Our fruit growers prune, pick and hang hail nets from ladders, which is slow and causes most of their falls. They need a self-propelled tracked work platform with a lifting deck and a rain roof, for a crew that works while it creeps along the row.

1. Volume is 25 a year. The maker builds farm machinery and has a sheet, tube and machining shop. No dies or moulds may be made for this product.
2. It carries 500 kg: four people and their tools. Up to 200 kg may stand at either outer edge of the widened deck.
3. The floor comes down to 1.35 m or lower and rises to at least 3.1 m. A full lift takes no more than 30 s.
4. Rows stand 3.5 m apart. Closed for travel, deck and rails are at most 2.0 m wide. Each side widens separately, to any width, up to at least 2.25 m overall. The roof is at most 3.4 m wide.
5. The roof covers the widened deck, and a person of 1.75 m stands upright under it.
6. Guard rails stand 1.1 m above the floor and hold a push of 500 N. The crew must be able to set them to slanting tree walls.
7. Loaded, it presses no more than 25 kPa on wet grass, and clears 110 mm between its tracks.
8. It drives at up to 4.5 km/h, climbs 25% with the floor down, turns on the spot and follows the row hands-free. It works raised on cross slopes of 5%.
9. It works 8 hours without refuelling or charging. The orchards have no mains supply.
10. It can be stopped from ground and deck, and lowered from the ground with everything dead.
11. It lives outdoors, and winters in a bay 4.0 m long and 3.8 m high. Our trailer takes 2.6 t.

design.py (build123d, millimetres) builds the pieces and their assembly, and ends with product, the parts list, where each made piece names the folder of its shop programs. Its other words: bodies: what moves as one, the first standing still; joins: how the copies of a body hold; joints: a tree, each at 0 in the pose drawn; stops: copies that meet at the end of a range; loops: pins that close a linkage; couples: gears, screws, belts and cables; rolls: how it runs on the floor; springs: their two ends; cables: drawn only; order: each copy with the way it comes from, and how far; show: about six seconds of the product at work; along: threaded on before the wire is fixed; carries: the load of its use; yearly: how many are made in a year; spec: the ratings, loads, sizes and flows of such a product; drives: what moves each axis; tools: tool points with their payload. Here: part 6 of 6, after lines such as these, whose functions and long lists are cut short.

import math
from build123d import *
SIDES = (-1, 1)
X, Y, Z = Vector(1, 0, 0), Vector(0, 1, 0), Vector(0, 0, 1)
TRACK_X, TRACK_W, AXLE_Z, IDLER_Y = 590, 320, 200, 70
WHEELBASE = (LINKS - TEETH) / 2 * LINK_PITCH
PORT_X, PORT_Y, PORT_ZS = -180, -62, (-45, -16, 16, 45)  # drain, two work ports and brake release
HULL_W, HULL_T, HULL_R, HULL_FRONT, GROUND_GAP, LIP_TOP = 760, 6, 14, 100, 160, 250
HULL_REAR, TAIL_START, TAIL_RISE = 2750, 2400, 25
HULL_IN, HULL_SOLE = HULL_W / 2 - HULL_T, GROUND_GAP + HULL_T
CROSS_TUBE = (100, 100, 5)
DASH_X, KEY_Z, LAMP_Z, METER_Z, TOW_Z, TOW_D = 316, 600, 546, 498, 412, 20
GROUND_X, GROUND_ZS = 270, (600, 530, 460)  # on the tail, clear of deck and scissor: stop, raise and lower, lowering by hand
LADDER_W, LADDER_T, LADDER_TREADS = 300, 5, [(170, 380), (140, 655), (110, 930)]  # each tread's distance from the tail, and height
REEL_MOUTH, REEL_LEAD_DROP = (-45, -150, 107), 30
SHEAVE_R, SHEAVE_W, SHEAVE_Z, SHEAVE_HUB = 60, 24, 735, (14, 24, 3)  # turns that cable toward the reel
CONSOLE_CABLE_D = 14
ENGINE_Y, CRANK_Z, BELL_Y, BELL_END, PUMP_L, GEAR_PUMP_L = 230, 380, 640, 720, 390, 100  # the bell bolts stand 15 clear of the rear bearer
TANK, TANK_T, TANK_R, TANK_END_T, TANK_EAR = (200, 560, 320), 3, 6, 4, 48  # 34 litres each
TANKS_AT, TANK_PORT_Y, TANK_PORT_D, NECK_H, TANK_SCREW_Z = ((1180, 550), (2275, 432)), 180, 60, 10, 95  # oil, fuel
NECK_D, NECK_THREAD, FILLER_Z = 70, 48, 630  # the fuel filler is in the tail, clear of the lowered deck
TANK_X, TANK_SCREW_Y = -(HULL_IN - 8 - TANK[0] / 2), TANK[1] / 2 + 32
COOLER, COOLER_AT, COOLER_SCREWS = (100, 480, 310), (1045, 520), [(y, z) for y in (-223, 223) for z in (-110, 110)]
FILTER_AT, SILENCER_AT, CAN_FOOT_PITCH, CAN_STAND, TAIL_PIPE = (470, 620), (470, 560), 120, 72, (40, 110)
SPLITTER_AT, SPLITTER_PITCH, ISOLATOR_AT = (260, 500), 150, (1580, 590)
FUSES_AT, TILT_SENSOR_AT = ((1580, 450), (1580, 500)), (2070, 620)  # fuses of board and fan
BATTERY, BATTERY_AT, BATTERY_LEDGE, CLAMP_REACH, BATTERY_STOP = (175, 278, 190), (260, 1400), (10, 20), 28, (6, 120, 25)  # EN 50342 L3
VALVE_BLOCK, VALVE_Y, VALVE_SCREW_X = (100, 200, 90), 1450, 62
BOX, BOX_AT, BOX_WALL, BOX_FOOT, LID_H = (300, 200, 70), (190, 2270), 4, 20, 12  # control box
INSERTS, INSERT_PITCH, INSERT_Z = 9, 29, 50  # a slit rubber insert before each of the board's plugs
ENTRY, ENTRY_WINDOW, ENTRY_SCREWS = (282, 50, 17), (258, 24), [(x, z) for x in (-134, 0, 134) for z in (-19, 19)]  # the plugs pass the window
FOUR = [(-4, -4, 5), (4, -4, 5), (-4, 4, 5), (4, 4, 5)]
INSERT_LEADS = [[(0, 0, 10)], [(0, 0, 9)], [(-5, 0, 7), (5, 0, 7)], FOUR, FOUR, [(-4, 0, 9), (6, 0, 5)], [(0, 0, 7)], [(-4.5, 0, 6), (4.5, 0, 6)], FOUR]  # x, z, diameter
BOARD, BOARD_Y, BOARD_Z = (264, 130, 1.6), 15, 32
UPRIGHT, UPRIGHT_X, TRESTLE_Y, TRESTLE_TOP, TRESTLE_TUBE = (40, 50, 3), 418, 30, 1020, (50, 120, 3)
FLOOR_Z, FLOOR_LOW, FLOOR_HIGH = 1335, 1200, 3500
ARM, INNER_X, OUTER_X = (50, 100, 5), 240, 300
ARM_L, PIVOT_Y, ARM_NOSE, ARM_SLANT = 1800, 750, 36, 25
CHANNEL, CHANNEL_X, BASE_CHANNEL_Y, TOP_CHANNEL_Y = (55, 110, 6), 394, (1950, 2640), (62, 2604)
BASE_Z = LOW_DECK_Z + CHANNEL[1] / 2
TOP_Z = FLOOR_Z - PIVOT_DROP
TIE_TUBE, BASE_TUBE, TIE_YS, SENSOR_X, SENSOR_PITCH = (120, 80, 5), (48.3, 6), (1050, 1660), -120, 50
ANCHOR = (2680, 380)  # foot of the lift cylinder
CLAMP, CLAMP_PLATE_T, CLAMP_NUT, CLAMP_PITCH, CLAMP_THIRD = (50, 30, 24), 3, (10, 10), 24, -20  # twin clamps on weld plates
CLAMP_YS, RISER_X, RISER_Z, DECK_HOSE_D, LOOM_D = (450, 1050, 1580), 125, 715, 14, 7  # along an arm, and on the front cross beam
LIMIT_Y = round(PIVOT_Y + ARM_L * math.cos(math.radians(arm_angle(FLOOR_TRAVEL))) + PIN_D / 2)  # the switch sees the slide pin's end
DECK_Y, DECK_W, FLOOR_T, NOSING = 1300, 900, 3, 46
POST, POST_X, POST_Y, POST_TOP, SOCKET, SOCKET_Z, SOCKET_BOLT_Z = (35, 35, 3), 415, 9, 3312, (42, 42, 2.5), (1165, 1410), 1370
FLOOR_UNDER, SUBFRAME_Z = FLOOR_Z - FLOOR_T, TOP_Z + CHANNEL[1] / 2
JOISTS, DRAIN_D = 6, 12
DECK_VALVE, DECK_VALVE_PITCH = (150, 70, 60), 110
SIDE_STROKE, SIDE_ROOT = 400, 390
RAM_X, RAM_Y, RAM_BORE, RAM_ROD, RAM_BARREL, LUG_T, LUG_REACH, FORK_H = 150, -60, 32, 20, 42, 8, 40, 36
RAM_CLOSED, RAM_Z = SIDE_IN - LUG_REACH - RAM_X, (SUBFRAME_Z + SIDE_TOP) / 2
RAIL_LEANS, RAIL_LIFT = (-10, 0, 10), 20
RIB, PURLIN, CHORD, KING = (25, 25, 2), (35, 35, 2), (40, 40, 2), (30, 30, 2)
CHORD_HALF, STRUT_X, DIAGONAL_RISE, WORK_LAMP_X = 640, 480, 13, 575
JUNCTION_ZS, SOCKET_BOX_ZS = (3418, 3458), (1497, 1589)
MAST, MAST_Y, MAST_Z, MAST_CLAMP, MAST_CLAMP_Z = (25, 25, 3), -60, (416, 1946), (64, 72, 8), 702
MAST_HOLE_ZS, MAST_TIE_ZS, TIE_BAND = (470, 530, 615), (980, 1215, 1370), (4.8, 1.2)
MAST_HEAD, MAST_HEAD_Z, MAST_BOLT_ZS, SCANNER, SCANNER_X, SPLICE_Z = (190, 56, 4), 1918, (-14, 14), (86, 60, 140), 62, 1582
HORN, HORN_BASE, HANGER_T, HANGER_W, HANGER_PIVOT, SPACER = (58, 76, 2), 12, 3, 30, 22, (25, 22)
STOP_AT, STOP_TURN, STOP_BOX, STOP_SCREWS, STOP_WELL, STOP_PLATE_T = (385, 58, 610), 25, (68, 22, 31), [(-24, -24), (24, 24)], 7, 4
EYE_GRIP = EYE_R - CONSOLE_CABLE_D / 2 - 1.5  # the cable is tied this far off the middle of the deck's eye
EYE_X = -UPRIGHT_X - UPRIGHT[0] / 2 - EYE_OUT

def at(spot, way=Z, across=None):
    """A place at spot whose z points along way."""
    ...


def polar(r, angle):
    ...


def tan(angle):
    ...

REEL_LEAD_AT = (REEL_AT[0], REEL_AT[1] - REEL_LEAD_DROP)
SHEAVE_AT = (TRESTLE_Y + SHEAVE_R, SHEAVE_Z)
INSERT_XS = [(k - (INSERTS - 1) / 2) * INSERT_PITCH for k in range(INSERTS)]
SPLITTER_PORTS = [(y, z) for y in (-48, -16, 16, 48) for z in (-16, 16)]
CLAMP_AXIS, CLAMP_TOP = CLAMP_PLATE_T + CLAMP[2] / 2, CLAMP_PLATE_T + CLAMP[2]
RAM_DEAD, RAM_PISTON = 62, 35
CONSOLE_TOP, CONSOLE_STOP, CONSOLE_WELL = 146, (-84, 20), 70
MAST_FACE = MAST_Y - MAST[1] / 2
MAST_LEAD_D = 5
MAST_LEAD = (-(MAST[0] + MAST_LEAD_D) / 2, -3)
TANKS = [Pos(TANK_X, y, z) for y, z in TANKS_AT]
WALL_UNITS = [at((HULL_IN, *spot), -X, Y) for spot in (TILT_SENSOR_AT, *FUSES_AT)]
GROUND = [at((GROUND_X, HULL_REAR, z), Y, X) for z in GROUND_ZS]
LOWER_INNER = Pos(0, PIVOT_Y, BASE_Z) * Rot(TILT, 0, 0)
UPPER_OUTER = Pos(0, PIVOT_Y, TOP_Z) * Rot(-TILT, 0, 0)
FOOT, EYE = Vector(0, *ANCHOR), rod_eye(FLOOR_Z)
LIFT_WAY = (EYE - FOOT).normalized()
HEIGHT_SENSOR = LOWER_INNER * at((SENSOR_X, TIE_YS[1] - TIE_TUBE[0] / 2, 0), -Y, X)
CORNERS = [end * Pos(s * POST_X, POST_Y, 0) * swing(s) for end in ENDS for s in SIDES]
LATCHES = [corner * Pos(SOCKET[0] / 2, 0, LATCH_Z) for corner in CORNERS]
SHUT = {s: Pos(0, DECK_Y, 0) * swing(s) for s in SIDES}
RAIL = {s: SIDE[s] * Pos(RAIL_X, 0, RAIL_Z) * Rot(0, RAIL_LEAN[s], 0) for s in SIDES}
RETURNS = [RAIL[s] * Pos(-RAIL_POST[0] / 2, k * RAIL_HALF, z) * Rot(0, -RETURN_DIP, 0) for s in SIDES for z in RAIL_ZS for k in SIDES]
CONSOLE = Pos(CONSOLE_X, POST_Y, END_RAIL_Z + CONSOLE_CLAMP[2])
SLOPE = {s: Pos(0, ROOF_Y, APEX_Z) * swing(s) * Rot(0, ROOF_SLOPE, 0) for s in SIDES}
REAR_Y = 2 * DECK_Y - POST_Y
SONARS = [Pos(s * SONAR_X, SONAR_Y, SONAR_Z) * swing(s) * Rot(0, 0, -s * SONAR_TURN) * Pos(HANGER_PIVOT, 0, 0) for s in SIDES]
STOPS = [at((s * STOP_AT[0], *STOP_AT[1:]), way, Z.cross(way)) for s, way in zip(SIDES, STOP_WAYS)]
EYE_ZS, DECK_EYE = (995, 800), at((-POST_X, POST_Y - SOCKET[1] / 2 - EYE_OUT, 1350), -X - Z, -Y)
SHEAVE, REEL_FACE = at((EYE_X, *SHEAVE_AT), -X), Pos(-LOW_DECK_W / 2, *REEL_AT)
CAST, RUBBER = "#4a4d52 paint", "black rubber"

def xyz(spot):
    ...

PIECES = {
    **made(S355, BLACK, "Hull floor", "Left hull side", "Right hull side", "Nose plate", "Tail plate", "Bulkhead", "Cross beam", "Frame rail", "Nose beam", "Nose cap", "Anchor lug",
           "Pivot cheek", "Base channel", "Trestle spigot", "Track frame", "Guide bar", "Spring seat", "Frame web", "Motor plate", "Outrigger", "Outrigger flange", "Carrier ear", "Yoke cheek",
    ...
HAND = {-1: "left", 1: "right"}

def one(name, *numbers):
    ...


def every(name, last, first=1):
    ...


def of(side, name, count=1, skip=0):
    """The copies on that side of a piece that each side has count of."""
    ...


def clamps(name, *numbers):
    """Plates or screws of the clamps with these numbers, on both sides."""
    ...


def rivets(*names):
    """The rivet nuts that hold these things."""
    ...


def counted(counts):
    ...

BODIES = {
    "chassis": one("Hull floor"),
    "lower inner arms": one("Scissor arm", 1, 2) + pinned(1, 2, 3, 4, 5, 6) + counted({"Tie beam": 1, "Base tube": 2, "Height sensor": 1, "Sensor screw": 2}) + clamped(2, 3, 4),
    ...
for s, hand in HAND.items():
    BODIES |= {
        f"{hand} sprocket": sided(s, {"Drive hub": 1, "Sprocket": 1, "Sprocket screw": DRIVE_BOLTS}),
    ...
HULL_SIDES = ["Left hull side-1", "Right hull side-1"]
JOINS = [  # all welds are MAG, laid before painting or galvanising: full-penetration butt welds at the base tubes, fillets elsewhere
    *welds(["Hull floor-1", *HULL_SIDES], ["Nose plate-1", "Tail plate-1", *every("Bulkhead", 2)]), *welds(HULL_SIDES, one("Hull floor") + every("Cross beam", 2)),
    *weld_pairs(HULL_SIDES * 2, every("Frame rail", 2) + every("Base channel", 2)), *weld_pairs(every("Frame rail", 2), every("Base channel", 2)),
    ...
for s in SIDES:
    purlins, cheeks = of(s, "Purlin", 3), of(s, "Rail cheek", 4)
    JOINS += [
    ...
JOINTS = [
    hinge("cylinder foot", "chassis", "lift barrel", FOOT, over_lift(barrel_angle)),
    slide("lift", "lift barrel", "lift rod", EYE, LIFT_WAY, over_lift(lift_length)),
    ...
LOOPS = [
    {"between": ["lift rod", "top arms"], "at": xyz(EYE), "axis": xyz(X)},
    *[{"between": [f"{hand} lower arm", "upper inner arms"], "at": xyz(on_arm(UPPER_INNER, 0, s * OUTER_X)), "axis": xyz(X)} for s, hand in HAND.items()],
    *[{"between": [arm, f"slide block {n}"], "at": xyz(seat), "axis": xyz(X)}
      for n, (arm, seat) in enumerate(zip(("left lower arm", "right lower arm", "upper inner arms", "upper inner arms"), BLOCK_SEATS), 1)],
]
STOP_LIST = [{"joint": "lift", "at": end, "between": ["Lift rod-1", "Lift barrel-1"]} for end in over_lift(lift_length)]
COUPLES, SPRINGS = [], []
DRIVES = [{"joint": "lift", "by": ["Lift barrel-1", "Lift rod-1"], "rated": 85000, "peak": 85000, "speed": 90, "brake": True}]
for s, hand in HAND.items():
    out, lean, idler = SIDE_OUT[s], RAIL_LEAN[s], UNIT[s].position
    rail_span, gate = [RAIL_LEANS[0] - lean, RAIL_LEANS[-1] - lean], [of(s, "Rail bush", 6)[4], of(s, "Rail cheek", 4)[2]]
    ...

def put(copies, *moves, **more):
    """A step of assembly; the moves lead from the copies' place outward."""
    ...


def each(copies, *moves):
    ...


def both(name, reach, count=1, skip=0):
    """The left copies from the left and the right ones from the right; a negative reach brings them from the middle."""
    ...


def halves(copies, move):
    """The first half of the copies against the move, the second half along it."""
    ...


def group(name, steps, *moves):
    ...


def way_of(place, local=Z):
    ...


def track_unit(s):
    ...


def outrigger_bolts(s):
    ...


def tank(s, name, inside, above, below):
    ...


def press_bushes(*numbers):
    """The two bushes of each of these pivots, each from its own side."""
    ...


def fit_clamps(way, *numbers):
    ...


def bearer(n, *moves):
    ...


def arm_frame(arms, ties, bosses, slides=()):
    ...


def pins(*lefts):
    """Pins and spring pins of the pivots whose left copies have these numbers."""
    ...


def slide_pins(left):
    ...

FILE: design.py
def side_deck(s):
    out, fore, cheeks, axles = s * X, -s * Y, of(s, "Rail cheek", 4), of(s, "Wheel axle", 4)
    steps = [*put(of(s, "Edge beam")), *put(of(s, "End arm", 2), -60 * out), *put(of(s, "Slide beam", 2), -30 * out), *put(of(s, "Ram lug", skip=2), -30 * out),
             *put(of(s, "Floor rib", 4), -30 * out), *put(of(s, "Side floor"), 30 * Z), *halves(of(s, "Axle sleeve", 4), 50 * fore),
             *halves(cheeks[:2], -30 * fore), *[step for n in (0, 2) for step in halves(of(s, "Cheek web", 4)[n:n + 2], -30 * fore)], *halves(cheeks[2:], -30 * fore), *halves(of(s, "Catch nut", 2), -20 * fore),
             *put(of(s, "Cheek foot", 2), -30 * Z),
             *[step for n, (wheel, bush) in enumerate(zip(of(s, "Deck wheel", 4), of(s, "Wheel bush", 4)))
               for step in group(wheel.lower(), put([wheel]) + put([bush], 40 * fore), SIDES[n // 2] * 40 * fore)],
             *halves(axles, 110 * fore), *halves(of(s, "Axle nut", 4), -35 * fore)]
    return group(f"{HAND[s]} side deck", steps, 900 * out)


def rail(s):
    out, fore, lean = way_of(RAIL[s], X), -s * Y, way_of(RAIL[s])
    steps = [*put(of(s, "Rail bow", 2)[:1]), *put(of(s, "Rail post", 2), -40 * out), *put(of(s, "Rail bow", 2)[1:], 40 * out), *put(of(s, "Rail return", 4), -40 * out),
             *put(of(s, "Tube cap", 2, skip=2), 20 * lean), *[step for n in (0, 2) for step in halves(of(s, "Rail sleeve", 4)[n:n + 2], -50 * fore)],
             *put(of(s, "Return plug", 4), -30 * way_of(RETURNS[2 + 2 * s], X))]
    return [*group(f"{HAND[s]} rail", steps, 240 * lean), *[step for copies in (of(s, "Rail bush", 6), of(s, "Rail screw", 6))
                                                            for n, reach in ((0, 30), (2, -30), (4, -30)) for step in halves(copies[n:n + 2], reach * fore)],
            *halves(of(s, "Rail catch", 2), -30 * fore)]


def corners(name, move, skip=0):
    """Copies at the deck's corners, the left ones against the move and the right ones along it."""
    return put(one(name, skip + 1, skip + 4), -move) + put(one(name, skip + 2, skip + 3), move)

def roof_wing(s):
    down, up, (_, inner, eave) = way_of(SLOPE[s], X), way_of(SLOPE[s]), of(s, "Purlin", 3)
    steps = [*put([inner]), *put(of(s, "Wing rib", 7), 30 * down), *put([eave], 30 * down), *put(of(s, "Knuckle", 3, skip=6), -30 * up)]
    return [*group(f"{HAND[s]} wing", steps, 80 * down), *put(of(s, "Wing bolt", 6), -s * 40 * Y), *put(of(s, "Wing nut", 6), s * 30 * Y)]


def sensor_and_stop(s):
    stop, sonar = way_of(STOPS[s > 0]), way_of(SONARS[s > 0], X)
    return [*put(of(s, "Sonar spacer"), -30 * Z), *put(of(s, "Sonar hanger"), -30 * Z), *put(of(s, "Hanger bolt"), -55 * Z), *put(of(s, "Sonar"), -30 * sonar),
            *put(of(s, "Sonar horn"), 30 * sonar), *put(of(s, "Stop box base"), 40 * stop), *put(of(s, "Stop box lid"), 40 * stop), *put(of(s, "Stop box screw", 2), 60 * stop),
            *put(of(s, "Stop button"), 30 * stop)]


HULL_STEPS = [
    *put(one("Hull floor")), *put(one("Nose plate"), 100 * Z), *put(HULL_SIDES, 100 * Z), *put(one("Tail plate"), 40 * Y), *put(every("Bulkhead", 2), 650 * Z),
    *put(every("Anchor lug", 2) + every("Battery stop", 2), 620 * Z), *put(one("Anchor collar"), -30 * X), *put(every("Cross beam", 2), 130 * Z), *both("Frame rail", 90), *put(one("Nose beam"), -40 * Y), *both("Nose cap", 20),
    *put(every("Pivot cheek", 4), 40 * Z), *both("Hull boss", 80), *put(every("Base channel", 2), 40 * Z),
    *[step for s in SIDES for step in group(f"{HAND[s]} spigot", put(of(s, "Trestle spigot")) + put(of(s, "Trestle nut"), 10 * Y, -60 * Z), 30 * Z)],
    *[step for s in SIDES for step in put(of(s, "Stop hoop"), 40 * (s * X - Y))], *put(every("Stop plate", 2), -30 * Z), *put(one("Tank neck", 9), 30 * Y), *press_bushes(1, 2),
    *put(every("Cover bearer", 2), 60 * Z), *group("ladder", [*put(one("Ladder side")), *put(every("Ladder tread", len(LADDER_TREADS)), 30 * X), *put(one("Ladder side", 2), 30 * X)], 30 * Y),
    *put(clamps("Clamp plate", 1), 20 * Y, 100 * Z), *put(rivets("sheave", "reel"), -30 * X),
    *put(rivets("tread plate", "bay covers"), 140 * Z), *put(rivets("saddle"), -30 * Y), *put(rivets("hangers"), -30 * Z), *put(one("Edge guard"), 120 * Z),
]
ENGINE_STEPS = [*put(one("Engine")), *put(one("Coupling"), 60 * Y), *put(every("Coupling screw", 4), 60 * Y), *put(one("Pump plate"), 30 * Y), *put(every("Bell bolt", 8), 50 * Y)]
BOX_STEPS = [*put(one("Control box")), *put(one("Control board"), 80 * Z), *put(every("Board screw", 6), 70 * Z), *put(one("Cable entry"), -20 * Y), *put(every("Entry screw", len(ENTRY_SCREWS)), -30 * Y)]
BAY_STEPS = [
    *put(["Key switch-1", "Warning lamp-1", "Hour meter-1"], -60 * Y), *put(every("Panel nut", 3), 50 * Y),
    *bearer(1, 30 * Y, 600 * Z), *bearer(2, -100 * Y, 600 * Z), *halves(every("Bearer screw", 12), 90 * Y),
    *put(one("Distributor"), 350 * Z), *put(one("Wall screw", 3, 4), -30 * X), *put(one("Air filter"), 280 * Z), *put(one("Wall screw", 1, 2), -30 * X),
    *put(one("Silencer"), -60 * X, 300 * Z), *put(one("Wall screw", 5, 6), 30 * X),
    *group("engine", ENGINE_STEPS, 45 * Z, -42 * Y, 560 * Z), *put(every("Mount bolt", 4), 40 * Z),
    *put(one("Travel pump"), 130 * Y, 500 * Z), *[step for s in SIDES for step in put(of(s, "Pump bolt"), 40 * Y, s * 70 * X, 80 * Y, 500 * Z)],
    *put(one("Gear pump"), 20 * Y, 480 * Z), *put(every("Gear pump bolt", 2), 45 * Y),
    *put(one("Valve block"), 620 * Z), *put(every("Valve screw", 4), 30 * Z),
    *put(one("Battery"), 620 * Z), *put(every("Battery clamp", 2), 200 * Z), *put(every("Battery screw", 4), 30 * Z), *put(one("Isolator"), 70 * X), *put(one("Panel nut", 4), -60 * X),
    *group("control box", BOX_STEPS, -40 * X, 650 * Z), *put(every("Floor screw", 4), 120 * Z, -40 * X, 520 * Z),
    *put(one("Box lid"), 30 * Z, -40 * X, 520 * Z), *put(every("Lid screw", 4), 40 * Z),  # once the leads are plugged in
    *put(one("Tilt sensor") + every("Supply fuse", 2), -90 * X, 350 * Z), *put(every("Sensor screw", 8, 3), -90 * X, 350 * Z),
    *put(["Stop button-4", "Ground switch-1", "Lowering handle-1"], 60 * Y), *put(every("Panel nut", 7, 5), -120 * Y, 400 * Z),
    *put(one("Cooler"), 420 * Z), *put(every("Wall screw", 10, 7), 30 * X),
    *tank(-1, "oil tank", one("Tank baffle"), ["Return filter-1", "Oil filler-1"], ["Drain manifold-1", "Strainer-1"]),
    *tank(1, "fuel tank", [], ["Tank plug-1", "Filler elbow-1"], ["Strainer-2", "Tank plug-2"]), *put(one("Filler cap"), 80 * Y),
    *put(every("Tank screw", 4), -100 * X), *put(every("Tank screw", 8, 5), -32 * X, 900 * Y),
    *put(["Hose clamp-1", "Loom clamp-1"], 20 * Y, 100 * Z), *put(clamps("Clamp screw", 1), 40 * Y, 100 * Z), *put(every("Side hatch", 2), 20 * X), *put(every("Sheet screw", 12, 5), 20 * X),
    *put(one("Green panel"), -20 * Y), *put(every("Sheet screw", 4), -20 * Y), *put(one("Tread plate") + every("Bay cover", 4), 140 * Z), *put(every("Cover screw", 16), 30 * Z),
    *both("Hull grommet", 30), *put(one("Hull grommet", 3), -30 * X), *put(one("Cable reel"), -40 * X), *put(every("Reel screw", 2), -100 * X),
    *put(["Cable sheave-1", "Sheave hub-1"], -70 * X), *put(one("Sheave screw"), -60 * X), *put(one("Limit switch"), 30 * X), *put(every("Service pin", 2), 130 * Z),
]
TRESTLE_STEPS = [*put(one("Trestle beam")), *both("Trestle upright", 30), *put(every("Trestle brace", 2), -50 * Y), *put(every("Tube cap", 2) + every("Buffer post", 2), 30 * Z),
                 *put(every("Cable eye", 2), -30 * X), *put(every("Buffer", 2), 30 * Z)]
TOP_ARM_STEPS = [
    *put(one("Head beam")), *both("Head leg", 30), *put(every("Leg cap", 2) + every("Rod ear", 2), -30 * Z), *put(every("Head web", 2), -50 * Y), *put(one("Ear shield"), -30 * Y), *put(one("Pin collar"), -30 * X),
    *put(every("Top arm", 2), 30 * way_of(UPPER_OUTER, Y)), *halves(one("Bush boss", 3, 7, 4, 8), 80 * X), *both("Pin boss", 100, skip=10), *press_bushes(5, 6, 9, 10),
    *fit_clamps(way_of(UPPER_OUTER), 5, 6, 7),
]
SCISSOR_STEPS = [
    *both("Slide block", -70),
    *[step for n, s in zip((3, 4), SIDES) for step in group(f"{HAND[s]} lower arm", [
        *put(one("Scissor arm", n)), *put(one("Bush boss", n - 2, n + 2) + one("Slide boss", n - 2), s * 160 * X), *press_bushes(n, n + 4)], 200 * Z)],
    *slide_pins(1),
    *group("lower inner arms", [*arm_frame(one("Scissor arm", 1, 2), one("Tie beam"), every("Pin boss", 6)), *put(every("Base tube", 2), 60 * Z), *fit_clamps(-way_of(LOWER_INNER), 2, 3, 4),
                                *put(one("Height sensor"), 30 * way_of(HEIGHT_SENSOR)), *put(every("Sensor screw", 2), 30 * way_of(HEIGHT_SENSOR))], 320 * Z), *pins(1, 3),
    *put(["Lift barrel-1", "Lift rod-1"], 2300 * LIFT_WAY), *put(one("Cylinder pin"), 470 * X), *put(one("Spring pin", 17), 70 * Z, -200 * Y, 400 * Z),
    *group("top arms", TOP_ARM_STEPS, 300 * Z), *pins(5), *put(one("Cylinder pin", 2), 130 * X), *put(one("Spring pin", 18), 100 * Y),
    *group("upper inner arms", arm_frame(one("Scissor arm", 5, 6), one("Tie beam", 2, 3), every("Pin boss", 10, 7), one("Slide boss", 3, 4)), 135 * Y, 320 * Z), *pins(7, 9),
]
DECK_STEPS = [
    *put(one("Middle beam")), *put(every("Top channel", 2), -30 * Z), *both("Deck boss", 80), *put(every("Guide channel", 2), 30 * Z), *put(every("Guide beam", 2), 30 * Z),
    *halves(every("Deck stop nut", 4), -20 * Y), *put(every("Bearing tube", 4), -60 * Z),
    *halves(every("Lashing lug", 4), -30 * Y), *halves(every("Ram lug", 2), -30 * Y), *put(counted({"Knee": 4, "Joist foot": 2 * JOISTS}), 30 * Z), *halves(every("End beam", 2), 30 * Y),
    *corners("Post socket", 30 * X), *put(every("Socket rim", 4), 20 * Z), *corners("Post nut", 30 * X), *corners("Post nut", 30 * X, 4),
    *halves(every("Fascia", 2), 30 * Y), *halves(every("Fascia pad", 4), 40 * Y), *put(one("Cable eye", 3), -30 * Y), *put(every("Joist", JOISTS), 40 * Z),
    *put(one("Centre floor"), 130 * Z), *put(every("Wing floor", 2), 50 * Z), *press_bushes(11, 12), *put(rivets("deck valve"), -130 * Z), *put(one("Deck valve"), -40 * Z), *put(every("Deck valve screw", 2), -90 * Z),
    *[step for s in SIDES for step in put(of(s, "Ram barrel") + of(s, "Ram rod"), s * 400 * X)],
    *side_deck(-1), *side_deck(1), *halves(every("Deck stop screw", 4), -40 * Y), *put(every("Ram bolt", 4), -50 * Z), *both("Slide block", -70, skip=2),
]
ROOF_STEPS = [
    *put(one("Ridge")), *[step for s in SIDES for step in (*put(of(s, "Centre rib", 8), s * 30 * X), *put(of(s, "Purlin", 3)[:1], s * 30 * X), *put(of(s, "Knuckle", 3), -30 * Z))],
    *put(every("King post", 2) + every("Strut", 4), -30 * Z), *put(every("Diagonal", 4), -50 * Y), *put(every("Chord", 2), -30 * Z), *put(every("Post plate", 8, 5), -30 * Z),
    *put(one("Radio shelf"), 30 * Y), *roof_wing(-1), *roof_wing(1), *put(rivets("lamps"), 20 * Z, 250 * Y), *put(rivets("junction box"), -40 * Y),
    *[step for s in SIDES for step in put(of(s, "Work lamp"), -s * 100 * Y)], *[step for s in SIDES for step in put(of(s, "Lamp screw", 2), 22 * Z, s * 250 * Y)],
    *put(one("Junction box"), -40 * Y), *put(every("Junction screw", 2), -70 * Y), *put(one("Radio"), 180 * Y), *put(every("Radio screw", 2), -25 * Z),
]
MAST_STEPS = [*put(one("Mast")), *put(rivets("mast head", "splitter"), -20 * Y), *put(["Mast head-1", "Y splitter-1"], -20 * Y), *put(every("Mast head screw", 2), -20 * Y), *put(one("Splitter screw"), -40 * Y),
              *put(every("Row scanner", 2), -20 * Y), *put(every("Scanner screw", 4), 25 * Y)]
ORDER = [
    *HULL_STEPS,
    *[step for s in SIDES for step in group(f"{HAND[s]} scraper", put(of(s, "Scraper arm")) + put(of(s, "Scraper blade"), 20 * Z), -150 * Z)],
    *put(every("Scraper pad", 2), -30 * Z), *put(every("Scraper bolt", 4), 50 * Z),
    *track_unit(-1), *track_unit(1), *outrigger_bolts(-1), *outrigger_bolts(1), *BAY_STEPS,
    *group("trestle", TRESTLE_STEPS, 140 * Z), *put(every("Trestle bolt", 2), -30 * Y),
    *SCISSOR_STEPS, *group("deck", DECK_STEPS, 300 * Z), *pins(11), *slide_pins(3), *rail(-1), *rail(1),
    *[step for n in range(1, 5) for step in group(f"post {n}", put(one("Roof post", n)) + put(one("Post plate", n), 20 * Z) + put(one("Corner rail", n), 30 * way_of(CORNERS[n - 1], X)), 270 * Z)],
    *corners("Post latch", 30 * X), *corners("Post bolt", 30 * X), *put(rivets("socket box"), -30 * X),
    *[step for n in (1, 2) for step in group(f"end rail {n}", put(one("End rail", n)) + put(one("End rail plate", n), -20 * X) + put(one("End rail plate", n + 2), 20 * X), -80 * Y)],
    *both("U-bolt", 70, 4), *both("U-bolt nut", -25, 8),
    *put(every("Console clamp", 2), 40 * Z), *put(one("Console"), 30 * Z), *put(every("Console clamp", 4, 3), -40 * Z), *put(every("Console screw", 4), -80 * Z),
    *put(one("Stop button", 3), 30 * Z), *put(one("Socket box"), -30 * X), *put(every("Socket box screw", 2), -120 * X),
    *group("roof", ROOF_STEPS, 200 * Z), *put(every("Roof bolt", 16), -45 * Z), *put(every("Roof nut", 16), 16 * Z),
    *group("tarpaulin", [*each(every("Roof skin", 2), 20 * Z), *both("Side valance", 20), *halves(every("Gable valance", 2), 20 * Y)], 300 * Z), *put(every("Roof strap", 20), in_place="tied"),
    *sensor_and_stop(-1), *sensor_and_stop(1),
    *put(one("Mast saddle"), -30 * Y), *group("mast", MAST_STEPS, -60 * Y), *put(one("Mast clamp"), -20 * Y), *put(every("Saddle screw", 4) + one("Mast clamp screw"), -110 * Y),
    *put(every("Cable tie", len(MAST_TIE_ZS)) + one("Cable grip"), in_place="tied"),
]


def stations(way):
    """Body and place of each point of a way, in which a body's name holds for the points after it."""
    body, points = "chassis", []
    for item in way:
        if isinstance(item, str):
            body = item
        else:
            points.append((body, Vector(item)))
    return points


def laid(d, finish, *way):
    """A cable or hose that runs straight between the corners of its way, with bends of 3.6 diameters."""
    points = stations(way)
    through = [[points[0][0], xyz(points[0][1]), xyz((points[1][1] - points[0][1]).normalized())]]
    for (_, before), (body, corner), (_, after) in zip(points, points[1:], points[2:]):
        come, go = (corner - before).normalized(), (after - corner).normalized()
        reach = 3.6 * d * tan(come.get_angle(go) / 2) + 2
        through += [[body, xyz(corner - come * reach), xyz(come)], [body, xyz(corner + go * reach), xyz(go)]]
    return {"d": d, "finish": finish, "through": through + [[points[-1][0], xyz(points[-1][1]), through[-1][2]]]}


def hung(d, finish, *way):
    """A cable that swings smoothly through the points of its way."""
    points = stations(way)
    legs = [(b - a).normalized() for (_, a), (_, b) in zip(points, points[1:])]
    return {"d": d, "finish": finish, "through": [[body, xyz(spot), xyz((a + b).normalized())] for (body, spot), a, b in zip(points, legs[:1] + legs, legs + legs[-1:])]}


def on(place, *spot):
    return (place * Pos(*spot)).position


HOSE, GREY, RED = "#1c1c1c rubber", "#9a9c9e plastic", "red plastic"
PLUG_Y, PLUG_Z = BOX_AT[1] + BOARD_Y - BOARD[1] / 2, HULL_SOLE + BOARD_Z + BOARD[2] + 5


def from_plug(n, lead=0):
    """From the board's nth plug out through its insert; the way goes on in -y."""
    dx, dz, _ = INSERT_LEADS[n - 1][lead]
    x, z = BOX_AT[0] + INSERT_XS[n - 1] + dx, HULL_SOLE + INSERT_Z + dz
    return [(x, PLUG_Y, PLUG_Z + dz), (x, PLUG_Y - 12, PLUG_Z + dz), (x, PLUG_Y - 38, z)]


def riser(n, y, top, lead=0):
    """From the nth plug forward to y, and up to that height."""
    start = from_plug(n, lead)
    return [*start, (start[-1][0], y, start[-1][2]), (start[-1][0], y, top)]


def from_port(n, x):
    """From the distributor's nth socket inward to x."""
    y, z = SPLITTER_AT[0] + SPLITTER_PORTS[n][0], SPLITTER_AT[1] + SPLITTER_PORTS[n][1]
    return [(50 - HULL_IN, y, z), (x, y, z)]


def over_nose(x, z):
    """Forward over the nose plate's top, level, to behind the nose beam."""
    return [(x, 128, z), (x, 77, z)]


def up_scissor(s, out):
    """Up through the cross beam's clamp, in a free arch to the clamps under the lower arm; out: its place in the clamps, from their middle outward."""
    x, n = s * (RISER_X + out), ARM[1] / 2 + CLAMP_AXIS
    return [(x, RISER_Y, 900), "lower inner arms", on(LOWER_INNER, x, 260 - out, -n), on(LOWER_INNER, s * (INNER_X + out), 400 - out, -n)]


def to_deck(s, out, x):
    """On round the outside of the rear knee, where lifting gives slack, forward through the top arm's clamps, and over to the deck beside the top pivot's axis, to x."""
    n, turn = ARM[1] / 2 + CLAMP_AXIS, PIVOT_Y + 50 - out
    return [*up_scissor(s, out), on(LOWER_INNER, s * (INNER_X + out), ARM_L + 120, -n), "top arms", on(UPPER_OUTER, s * (OUTER_X + out), ARM_L + 120, n),
            on(UPPER_OUTER, s * (OUTER_X + out), 330, n), on(UPPER_OUTER, s * (INNER_X - 15 + out), 45 - out, n), "deck", (s * x, turn, TOP_Z + 45)]


def to_barrel(x, z, port):
    """Round the outside of the lift cylinder's foot pin, where lifting gives slack, and into the side of its valve block."""
    side = math.copysign(24, x)
    return [(x, ANCHOR[0] + 45, z), "lift barrel", on(BARREL, x, 66, port), on(BARREL, side, 66, port)]


def stop_gland(s):
    return on(STOPS[s > 0], s * STOP_BOX[0] / 2, 0, STOP_BOX[1] / 2)


VALVE_REAR, VALVE_FRONT = VALVE_Y + VALVE_BLOCK[1] / 2, VALVE_Y - VALVE_BLOCK[1] / 2
(OIL_IN_Y, OIL_OUT_Y), (FUEL_OUT_Y, FUEL_IN_Y) = ([y + s * TANK_PORT_Y for s in SIDES] for y, _ in TANKS_AT)
OIL_OUT_Z, FUEL_OUT_Z, FUEL_IN_Z = (TANKS_AT[n][1] + k * (TANK[2] / 2 + NECK_H + 18) for n, k in ((0, -1), (1, -1), (1, 1)))
FAN_X, COOLER_X = HULL_IN - COOLER[0] - 62, HULL_IN - COOLER[0]
POLE_X, POLE_Z, ISOLATOR_END, FUSE_TOP = BATTERY_AT[0] - BATTERY[0] / 2 + 25, HULL_SOLE + BATTERY[2], HULL_W / 2 - 50, HULL_IN - 28
BARREL, RISER_Y = at(FOOT, LIFT_WAY, X), PIVOT_Y + CROSS_TUBE[0] / 2 + CLAMP_AXIS
PORT_FACE, DRIVE_X = IDLER_Y + WHEELBASE + PORT_Y, TRACK_X + PORT_X
DECK_VALVE_Z, DECK_VALVE_Y = SUBFRAME_Z - DECK_VALVE[2] / 2, DECK_Y - DECK_VALVE[1] / 2
TWINS = [s * CLAMP_PITCH / 2 for s in SIDES]

# The case drains of pump and motors go straight to the tank, past cooler and filter.
HOSES = [
    laid(25, HOSE, (TANK_X, OIL_OUT_Y - 30, OIL_OUT_Z), (TANK_X, 1160, 340), (-140, 1160, 340), (-40, 1160, 348)),  # suction of the gear pump
    laid(16, HOSE, (TANK_X + 30, OIL_OUT_Y, OIL_OUT_Z), (-170, OIL_OUT_Y, 345), (-80, 1200, 245), (-25, 1075, 238), (-25, 1075, CRANK_Z - 70)),  # suction of the charge pump
    laid(14, HOSE, (-58, 940, 335), (-150, 940, 335), (-185, OIL_IN_Y, OIL_OUT_Z), (TANK_X + 33, OIL_IN_Y, OIL_OUT_Z)),  # the travel pump's case drain
    laid(8, HOSE, (25, 1085, CRANK_Z - 70), (25, 1085, 262), (38, 1290, 245), (38, VALVE_FRONT, 242)),  # charge pressure to the brake valve
    laid(14, HOSE, (40, 1165, 350), (100, 1165, 350), (100, 1200, 215), (20, 1280, 215), (20, VALVE_FRONT, 215)),  # pressure
    laid(18, HOSE, (50, 1385, 200), (135, 1385, 200), (135, 1100, 200), (324, 1100, 220), (324, 1100, COOLER_AT[1] - COOLER[2] / 2)),  # return, through the cooler to the filter
    laid(18, HOSE, (COOLER_X, 1240, 625), (-100, 1240, 625), (-125, OIL_IN_Y, 737), (TANK_X + 38, OIL_IN_Y, 737)),
    laid(18, HOSE, (-50, 1490, 205), (-118, 1490, 205), (-118, 1700, 205), (-118, 1800, 177), (-118, 2390, 177), *to_barrel(-118, 345, 140)),  # lift
    laid(8, HOSE, (TANK_X + 30, FUEL_OUT_Y, FUEL_OUT_Z), (-152, FUEL_OUT_Y, FUEL_OUT_Z), (-152, 1950, 460), (-150, 600, 460), (-125, 560, 460)),  # fuel
    laid(6, HOSE, (-125, 560, 485), (-150, 600, 480), (-152, 2150, 480), (-152, FUEL_IN_Y, FUEL_IN_Z), (TANK_X + 30, FUEL_IN_Y, FUEL_IN_Z)),  # fuel return
    laid(32, HOSE, (TANK_X, HULL_REAR + NECK_H - 50, FILLER_Z), (TANK_X, 2640, FILLER_Z), (TANK_X, 2550, FUEL_IN_Z), (TANK_X, FUEL_IN_Y + 30, FUEL_IN_Z)),  # filler
    laid(28, HOSE, (40, 620, 630), (50, 860, 615), (190, 860, 615), (COOLER_X, 860, 615)),  # coolant
    laid(28, HOSE, (55, BELL_Y, 560), (75, 865, 560), (215, 865, 520), (COOLER_X, 855, 460)),
    laid(36, HOSE, (-HULL_IN + CAN_STAND + 55, 440, FILTER_AT[1]), (-137, 440, 642)),  # air
    laid(36, "stainless steel", (137, 440, 642), (HULL_IN - CAN_STAND - 50, 440, SILENCER_AT[1] + 29)),  # lagged flexible exhaust pipe
    *[laid(DECK_HOSE_D, HOSE, (-28 - out, VALVE_FRONT, 200), (-28 - out, 1250 + out / 2, 200), (-RISER_X - out, 1090 + out / 2, 200), (-RISER_X - out, RISER_Y, 200), *to_deck(-1, out, 36 - out),
           (out - 36, DECK_VALVE_Y, DECK_VALVE_Z)) for out in TWINS],  # to the deck valve and back
    laid(5, HOSE, on(GROUND[2], 0, 0, -40), (GROUND_X, 2600, GROUND_ZS[2]), (170, 2600, 350), *to_barrel(150, 360, 125)),  # pull cable of the lowering handle
]
for s in SIDES:
    drain, ahead, astern, brake = (AXLE_Z + z for z in PORT_ZS)
    pump_y, reach = BELL_END + (300 if s < 0 else 130) + 5, 130

    def from_drive(z, y=1860):
        return [(s * DRIVE_X, PORT_FACE, z), (s * DRIVE_X, PORT_FACE - 30, z), (s * DRIVE_X, y, z + 45)]

    HOSES += [
        *[laid(18, HOSE, *from_drive(z), (s * 230, 1860, z + 45), (s * 100, 1800, top - 30), (s * 100, 1690, top), (s * 100, 1300, top), (s * reach, 1200, top), (s * reach, pump_y + 25, top), (s * 58, pump_y + 25, top))
          for z, top in ((ahead, 380), (astern, 412))],
        laid(12, HOSE, *from_drive(drain), (s * 10 - 84, 1860, 200), (s * 10 - 84, 1570 - s * 10, 215), (TANK_X + s * 12, 1400 - s * 10, 290), (TANK_X + s * 12, OIL_IN_Y, 270),
             (TANK_X + s * 12, OIL_IN_Y, OIL_OUT_Z - 16)),
        laid(10, HOSE, *from_drive(brake, 1900), (s * 14, 1900, brake + 45), (s * 14, 1750, 212), (s * 14, VALVE_REAR, 212)),
        *[laid(10, HOSE, "deck", *[on(SHUT[s], *spot) for spot in ((RAM_X + x, RAM_Y - RAM_BARREL / 2 - 12, RAM_Z), (RAM_X + x, y, RAM_Z), (reach, y, RAM_Z), (reach, y + 45, DECK_VALVE_Z),
                                                                  (reach, port, DECK_VALVE_Z), (DECK_VALVE[0] / 2, port, DECK_VALVE_Z))])
          for x, y, reach, port in ((RAM_DEAD + 8, -150, 118, -15), (RAM_DEAD + RAM_PISTON + SIDE_STROKE - 8, -170, 134, 15))],
    ]

MAST_SIDE, SCANNER_Y, SCANNER_LOW, SPLICE_Y = MAST_LEAD[0], MAST_FACE - MAST_HEAD[2] - SCANNER[1] / 2, MAST_HEAD_Z - SCANNER[2] / 2 - 22, MAST_FACE - 8
SOCKET_BOX_X, SOCKET_BOX_MID, JUNCTION_Y = -POST_X - POST[0] / 2 - 55, sum(SOCKET_BOX_ZS) / 2, REAR_Y - RIB[1] / 2 - 22
(BOARD_FUSE_Y, BOARD_FUSE_Z), (FAN_FUSE_Y, FAN_FUSE_Z) = FUSES_AT
ISOLATOR_Y, ISOLATOR_Z = ISOLATOR_AT
CONSOLE_GRIP, GRIP_WAY = on(DECK_EYE, 0, -EYE_GRIP, 0), way_of(DECK_EYE)
LEADS = [
    laid(12, RED, (POLE_X, BATTERY_AT[1] + 100, POLE_Z), (POLE_X, BATTERY_AT[1] + 100, 470), (POLE_X + 20, ISOLATOR_Y + 6, ISOLATOR_Z + 4), (ISOLATOR_END, ISOLATOR_Y + 6, ISOLATOR_Z + 4)),
    laid(12, RED, (ISOLATOR_END, ISOLATOR_Y - 6, ISOLATOR_Z + 4), (285, ISOLATOR_Y - 14, ISOLATOR_Z + 4), (245, 1400, 540), (180, 1250, 450), (160, 700, 470), (152, BELL_Y, 452)),  # isolator to starter
    laid(12, RUBBER, (POLE_X, BATTERY_AT[1] - 109, POLE_Z - 10), (POLE_X, 1180, 345), (158, 850, 345), (158, 700, 345), (160, BELL_Y, 372)),  # earth
    *[laid(6, RED, (FUSE_TOP, y - 10, z), (x, y - 10, z), (x, ISOLATOR_Y + dy, ISOLATOR_Z - 7), (ISOLATOR_END, ISOLATOR_Y + dy, ISOLATOR_Z - 7))
      for (y, z), x, dy in zip(FUSES_AT, (292, 304), (3, -4))],  # isolator to the fuses
    laid(6, RED, *riser(8, 2060, 540, 0), (272, 1950, 540), (150, 1700, 540), (150, BOARD_FUSE_Y + 14, 540), (240, BOARD_FUSE_Y + 14, BOARD_FUSE_Z), (FUSE_TOP, BOARD_FUSE_Y + 10, BOARD_FUSE_Z)),
    laid(6, RUBBER, *riser(8, 2060, 480, 1), (281, 1950, 480), (160, 1700, 480), (160, 1380, 480), (POLE_X, BATTERY_AT[1] - 94, 440), (POLE_X, BATTERY_AT[1] - 94, POLE_Z)),
    laid(6, RED, (FUSE_TOP, FAN_FUSE_Y + 10, FAN_FUSE_Z), (250, FAN_FUSE_Y + 10, FAN_FUSE_Z), (225, 1400, 570), (170, 1250, 540), (170, COOLER_AT[0] + 20, 540), (FAN_X, COOLER_AT[0] + 20, 540)),  # fan
    laid(6, RUBBER, (POLE_X, BATTERY_AT[1] - 104, POLE_Z), (POLE_X, BATTERY_AT[1] - 104, 410), (185, 1220, 500), (180, COOLER_AT[0] + 20, 500), (FAN_X, COOLER_AT[0] + 20, 500)),
    laid(5, RUBBER, *riser(6, 2060, 560, 1), (225, 1950, 560), (140, 1700, 560), (140, COOLER_AT[0], 520), (FAN_X, COOLER_AT[0], 520)),  # the fan's speed and the oil's temperature
    laid(9, RUBBER, *riser(6, 2060, 590, 0), (215, 1950, 590), (125, 1700, 590), (125, 1180, 590), (-100, 1000, 570), (-100, 720, 570), (-100, 620, 505), (-100, 560, 505)),  # engine, on its inlet side
    laid(10, RUBBER, *riser(1, 2090, 440), (74, 1500, 440), (-100, 1380, 545), (-155, 1250, 545), (-155, 680, 545), (-363, 640, 500), (-363, SPLITTER_AT[0] + SPLITTER_PITCH / 2 + 12, 500)),  # trunk
    laid(7, RUBBER, *riser(7, 2075, 400), (248, 2500, 400), (GROUND_X, 2620, GROUND_ZS[1]), on(GROUND[1], 0, 0, -40)),  # ground switch, and on from it to its stop button
    laid(5, RUBBER, on(GROUND[1], 0, -9, -30), on(GROUND[1], 0, -30, -75), on(GROUND[0], 0, 0, -75), on(GROUND[0], 0, 0, -16)),
    *[laid(5, RUBBER, *riser(4, 2075 + dz, 500 + dz, n), (161 + dx, 1950, 500 + dz), (110 + dx, 1800, 500 + dz), (110 + dx, 1200, 500 + dz), (110 + dx, 1150, 530 + dz), *end) for n, ((dx, dz, _), end) in enumerate(zip(FOUR, [
        [(s * 112, BELL_END + y + 40, 530), (s * 112, BELL_END + y, CRANK_Z + 92), (s * 80, BELL_END + y, CRANK_Z + 92)] for y in (300, 130) for s in SIDES]))],  # pump coils
    *[laid(5, RUBBER, *riser(5, 2075 + dz, 325 + dz, n), (190 + dx, 1990, 325 + dz), (76 + dx, 1900, 325 + dz), (76 + dx, VALVE_Y + y + 40, 325 + dz), (76 + dx, VALVE_Y + y, 280), (48, VALVE_Y + y, 280))
      for n, ((dx, dz, _), y) in enumerate(zip(FOUR, (65, 0, -65)))],  # valve coils
    laid(5, RUBBER, *riser(5, 2110, 310, 3), (194, 2420, 310), (90, 2600, 320), *to_barrel(90, 350, 165)),  # holding valve
    *[laid(5, RUBBER, *from_plug(9, n), (306 + s * 4, 2010, 212), (306 + s * 4, 1935, 192), *across, (s * 340, 1930, 300), (s * 455, 1930, 300), (s * 455, 2130, 295), (s * 455, 2220, 230), (s * DRIVE_X, 2222, AXLE_Z),
           (s * DRIVE_X, PORT_FACE - PORT_Y + 76, AXLE_Z)) for n, (s, across) in enumerate(((-1, [(-280, 1935, 192)]), (1, [])))],  # speed sensors
    laid(5, RUBBER, *riser(9, 2090, 380, 2), (302, 2450, 380), (RISER_X, 2590, 640), (RISER_X, 2590, 782), (250, 2670, 778), (480, 2670, 790), (480, LIMIT_Y, BASE_Z),
         (CHANNEL_X - CHANNEL[2] + 50.5, LIMIT_Y, BASE_Z)),  # limit switch
    laid(5, RUBBER, *riser(9, TILT_SENSOR_AT[0], TILT_SENSOR_AT[1], 3), (HULL_IN - 24, *TILT_SENSOR_AT)),  # tilt sensor, and on from it to the next two
    laid(5, RUBBER, on(WALL_UNITS[0], 17, 0, 16), on(WALL_UNITS[0], 60, 0, 16), (330, 2130, 330), (210, 2440, 325), (110, 2600, 320), *to_barrel(110, 350, 188)),  # pressure sensor
    laid(5, RUBBER, on(WALL_UNITS[0], -17, 0, 16), on(WALL_UNITS[0], -70, 0, 16), (309, 1950, 670), (RISER_X + CLAMP_THIRD, 1750, 670), (RISER_X + CLAMP_THIRD, RISER_Y, 665), *up_scissor(1, CLAMP_THIRD),
         *[on(LOWER_INNER, x, TIE_YS[1] + y, -ARM[1] / 2 - CLAMP_AXIS) for x, y in ((INNER_X + CLAMP_THIRD, -20), (60, -20), (0, -75))], on(HEIGHT_SENSOR, 65, 0, 15), on(HEIGHT_SENSOR, 17, 0, 15)),  # height sensor
    *[laid(LOOM_D, RUBBER, *riser(3, 2050, 650, n), (132 + out, 1900, 650), (RISER_X + out, 1750, 655), (RISER_X + out, RISER_Y, 655), *to_deck(1, out, x), *end) for n, (out, x, end) in enumerate(zip(TWINS, (100, 40), (
        [(100, 2510, 1214), (100, 2557, 1237), (SOCKET_BOX_X, 2557, 1237), (SOCKET_BOX_X, REAR_Y, 1350), (SOCKET_BOX_X, REAR_Y, SOCKET_BOX_MID - 117)],
        [(40, DECK_VALVE_Y, DECK_VALVE_Z)])))],  # socket box, deck valve
    laid(7, RUBBER, "deck", (SOCKET_BOX_X + 20, REAR_Y, SOCKET_BOX_MID + 62), (SOCKET_BOX_X + 20, REAR_Y, 1640), (-445, REAR_Y - 22, 1700), (-POST_X, REAR_Y - 22, 1780), (-POST_X, REAR_Y - 22, 3130), (-416, 2524, 3260), (-416, 2524, 3330),
         (-416, JUNCTION_Y, 3362), (-416, JUNCTION_Y, JUNCTION_ZS[0] - 29)),
    laid(5, RUBBER, "deck", (-388, JUNCTION_Y, JUNCTION_ZS[0] - 29), (-388, JUNCTION_Y, 3355), (-480, JUNCTION_Y, 3355), (-560, JUNCTION_Y, 3415), (-560, REAR_Y + 24, 3415)),  # left lamp
    laid(5, RUBBER, "deck", (-348, JUNCTION_Y, JUNCTION_ZS[0] + 20), (-300, JUNCTION_Y, JUNCTION_ZS[0] + 20), (-230, 2567, 3373), (430, 2567, 3373), (480, 2545, 3400), (WORK_LAMP_X - 52, 2545, 3400)),  # right lamp
    laid(5, RUBBER, "deck", (-348, JUNCTION_Y, JUNCTION_ZS[1] + 2), (-290, JUNCTION_Y, JUNCTION_ZS[1] + 2), (-290, 2690, JUNCTION_ZS[1] + 2), (-245.5, 2690, JUNCTION_ZS[1] + 2)),  # radio
    # The console's cable is tied in the deck's eye. Below that, the reel pays out the 2.3 m of the lift, and takes them back.
    hung(CONSOLE_CABLE_D, RUBBER, "deck", (-226, -53, 2538), (-216, -58, 2502), (-178, -64, 2465), (-128, -64, 2415), (-108, -64, 2332), (-170, -64, 2272), (-282, -70, 2309), (-345, -80, 2430), (-311, -85, 2520),
         (-206, -88, 2546), (-70, -80, 2510), (-24, -40, 2411), (-12, -30, 2140), (36, -25, 2002), (117, -25, 1819), (216, -25, 1633), (235, -25, 1450), (152, -28, 1315), (20, -30, 1281), (-141, -30, 1326), (-302, -36, 1384),
         CONSOLE_GRIP - 30 * GRIP_WAY, CONSOLE_GRIP, CONSOLE_GRIP + 30 * GRIP_WAY, (-461, -30, 1258), "chassis", (-474, 10, 1125), (EYE_X, TRESTLE_Y, EYE_ZS[0]), (EYE_X, TRESTLE_Y, EYE_ZS[1]),
         *[(EYE_X, SHEAVE_AT[0] + y, SHEAVE_Z + z) for y, z in (polar(SHEAVE_R, angle) for angle in (165, 180, 210, 240, 270))], (EYE_X, SHEAVE_AT[0] + 30, SHEAVE_Z - SHEAVE_R),
         (EYE_X, SHEAVE_AT[0] + 200, SHEAVE_Z - SHEAVE_R + 8), on(REEL_FACE, *REEL_MOUTH) - 100 * Y, on(REEL_FACE, *REEL_MOUTH) + 50 * Y),
    laid(9, RUBBER, *riser(2, 2040, 470), (60, 1900, 470), (-100, 1830, 520), (-220, *REEL_LEAD_AT), on(REEL_FACE, 20, 0, -REEL_LEAD_DROP)),  # to the reel's slip rings
    laid(4, RUBBER, "deck", on(CONSOLE, *CONSOLE_STOP, CONSOLE_TOP - 16), on(CONSOLE, *CONSOLE_STOP, CONSOLE_TOP - CONSOLE_WELL)),  # the console's stop button
    *[laid(5, RUBBER, *from_port(n, x), (x, 170, z), (-DASH_X, 170, z), (-DASH_X, HULL_FRONT + end, z)) for n, x, z, end in ((3, -255, KEY_Z, 40), (1, -262, LAMP_Z, 36), (0, -274, METER_Z - 1, 36))],
    laid(5, RUBBER, *from_port(5, -290), (-290, 230, 570), (-340, 192, 603), (-410, 192, 603), stop_gland(-1) + way_of(STOPS[0], -X) * 50, stop_gland(-1)),
    laid(5, RUBBER, *from_port(7, -232), (-232, 150, 640), (-200, 140, 705), (320, 140, 705), (330, 200, 610), (410, 200, 610), stop_gland(1) + way_of(STOPS[1], X) * 50, stop_gland(1)),
    *[laid(5, GREY, *from_port(n, x), (x, 160, 440), (x, 128, z), *over_nose(s * 50, z), (s * 50, 77, 620), on(SONARS[s > 0], -100, 0, 0), on(SONARS[s > 0], -HANGER_T - 62, 0, 0))
      for s, n, x, z in ((-1, 2, -246, 668), (1, 4, -238, 680))],

    laid(MAST_LEAD_D, GREY, *from_port(6, -228), (-228, 160, 430), (-228, 128, 692), *over_nose(20, 692), (20, 77, 640), (46, 0, 640), (48, -30, 590), (0, -32, 552), (-48, -40, 590), (-44, -60, 740), (MAST_SIDE, MAST_Y + MAST_LEAD[1], 800),
         (MAST_SIDE, MAST_Y + MAST_LEAD[1], 1390), (MAST_SIDE, SPLICE_Y, 1440), (0, SPLICE_Y, 1490), (0, SPLICE_Y, SPLICE_Z - 63)),  # mast
    hung(4, RUBBER, (-9, SPLICE_Y, SPLICE_Z + 53), (-9, SPLICE_Y, 1670), (-18, -86, 1740), (-42, SCANNER_Y, 1795), (16 - SCANNER_X, SCANNER_Y, SCANNER_LOW)),
    hung(4, RUBBER, (9, SPLICE_Y, SPLICE_Z + 53), (12, SPLICE_Y, 1665), (44, -90, 1700), (20, -94, 1755), (40, SCANNER_Y, 1800), (SCANNER_X - 20, SCANNER_Y, SCANNER_LOW)),
]
LANYARDS = [hung(3, RUBBER, "deck", *[on(latch, x, 0, z) for x, z in ((8, -12), (4, -45), (18, -82), (42, -93), (66, -74), (71, -42), (64, -10))]) for latch in LATCHES]
CABLES = HOSES + LEADS + LANYARDS

product = {
    "name": "Tracked orchard work platform",
    "yearly": 25,
    "pieces": PIECES,
    "bodies": BODIES,
    "joins": JOINS,
    "joints": JOINTS,
    "stops": STOP_LIST,
    "loops": LOOPS,
    "couples": COUPLES,
    "springs": SPRINGS,
    "drives": DRIVES,
    "rolls": {"along": [0, -1, 0], "wheels": [["left track", "Sprocket-1"], ["right track", "Sprocket-2"]]},
    # Supply rails, none of them shown; 12 V is 14.2 V while the engine runs, and the currents are those at 14.2 V
    #   BATTERY  from the 70 Ah battery and the 60 A alternator, through the 250 A terminal fuse and the isolator to the starter and to two 40 A fuses:
    #            one feeds the fan, 21 A, and one the board's J8, 24 A; from there a 2 A fuse feeds the key switch
    #   IGNITION behind a 16 A relay that the key closes, 11 A; its fused branches are deck 7.5 A, engine 5 A, nose and tail 3 A, console 3 A, sensors 2 A and logic 2 A
    #   COILS    behind a 15 A fuse and two 16 A stop relays in series; six of the twelve 8 ohm coils and the engine's run input take 12 A at most
    #   +5V      0.5 A converter on the logic branch, for the controller and its CAN transceiver
    # Loads and inputs, by the plug whose cable reaches them. Each output is one side of a short-proof 3.6 A bridge whose fault line the controller reads; opposed coils share a bridge,
    # and each coil has a return of its own to ground, so that a lead chafed to the hull moves nothing.
    #   J1  trunk to the distributor: key switch (ignition, ground and start inputs), warning lamp (output), hour meter (on the run output), both stop boxes; sonars and row scanners on CAN
    #   J2  through the reel's slip rings: console on CAN, and its stop button
    #   J3  four coils of the deck valve (side deck cylinders); to the socket box, the deck branch for radio and work lamps, and the lamp relay (output)
    #   J4  four control coils of the travel pump (track motors, ahead and astern)
    #   J5  coils for raising, brake release and deck oil in the valve block, and the proportional lowering coil in the cylinder's holding valve
    #   J6  engine: governor on CAN, run and starter relay (outputs), oil pressure switch (input); cooler: fan speed (output), oil temperature switch (input)
    #   J7  tail: raise and lower (inputs, which rule over the console with the key at ground), and its stop button
    #   J9  speed sensor of each travel drive and limit switch (inputs); height, tilt and cylinder pressure sensors on CAN
    # The controller swings the pumps back when the engine's speed droops, so the tracks give their rated torque or their top speed, not both at once.
    # It slows the lift near both ends, and lights the lamp and cuts the speed when coolant or oil is hot.
    # Two loops run through all four stop buttons: A brings 12 V to the first stop relay, B brings ground to the second. The controller reads the rail behind
    # each relay, and closes neither after one has stuck. Either loop takes COILS away: the engine stops, the pumps centre, the spring brakes close,
    # and the check valves hold every cylinder. The handle on the tail lowers the deck without any supply.
    "cables": CABLES,
    "order": ORDER,
    "tools": [{"on": "Centre floor-1", "at": [0, DECK_Y, FLOOR_Z], "payload_kg": 500}],
    "carries": [{"on": ["Centre floor-1"], "newtons": 1000}, {"on": ["Side floor-1"], "newtons": 2000}, {"on": ["Side floor-2"], "newtons": 2000},
                {"on": ["Ladder tread-3"], "newtons": 1500}],
    "show": [
        {"move": {"roll": 1200}, "seconds": 1.4},
        {"move": {"left side deck": 380, "right side deck": 330, "left rail.slide": RAIL_LIFT}, "seconds": 0.9},
        {"move": {"left rail.turn": RAIL_LEANS[-1]}, "seconds": 0.4},
        {"move": {"left rail.slide": 0}, "seconds": 0.2},
        {"move": {"lift": 1200}, "seconds": 2},
        {"move": {"roll": 2000}, "seconds": 1.2},
    ],
    "spec": {
        "grams": 2300000,
        "volts": 12,
        "flows": [{"of": liquid, "bar": 0, "in": xyz(on(tank, NECK_THREAD, s * TANK_PORT_Y, TANK[2] / 4)), "out": xyz(on(tank, NECK_THREAD, -s * TANK_PORT_Y, -TANK[2] * 3 / 8)), "bore": bore}
                  for liquid, tank, s, bore in zip(("hydraulic oil", "diesel"), TANKS, SIDES, (19, 5))],
    },
}
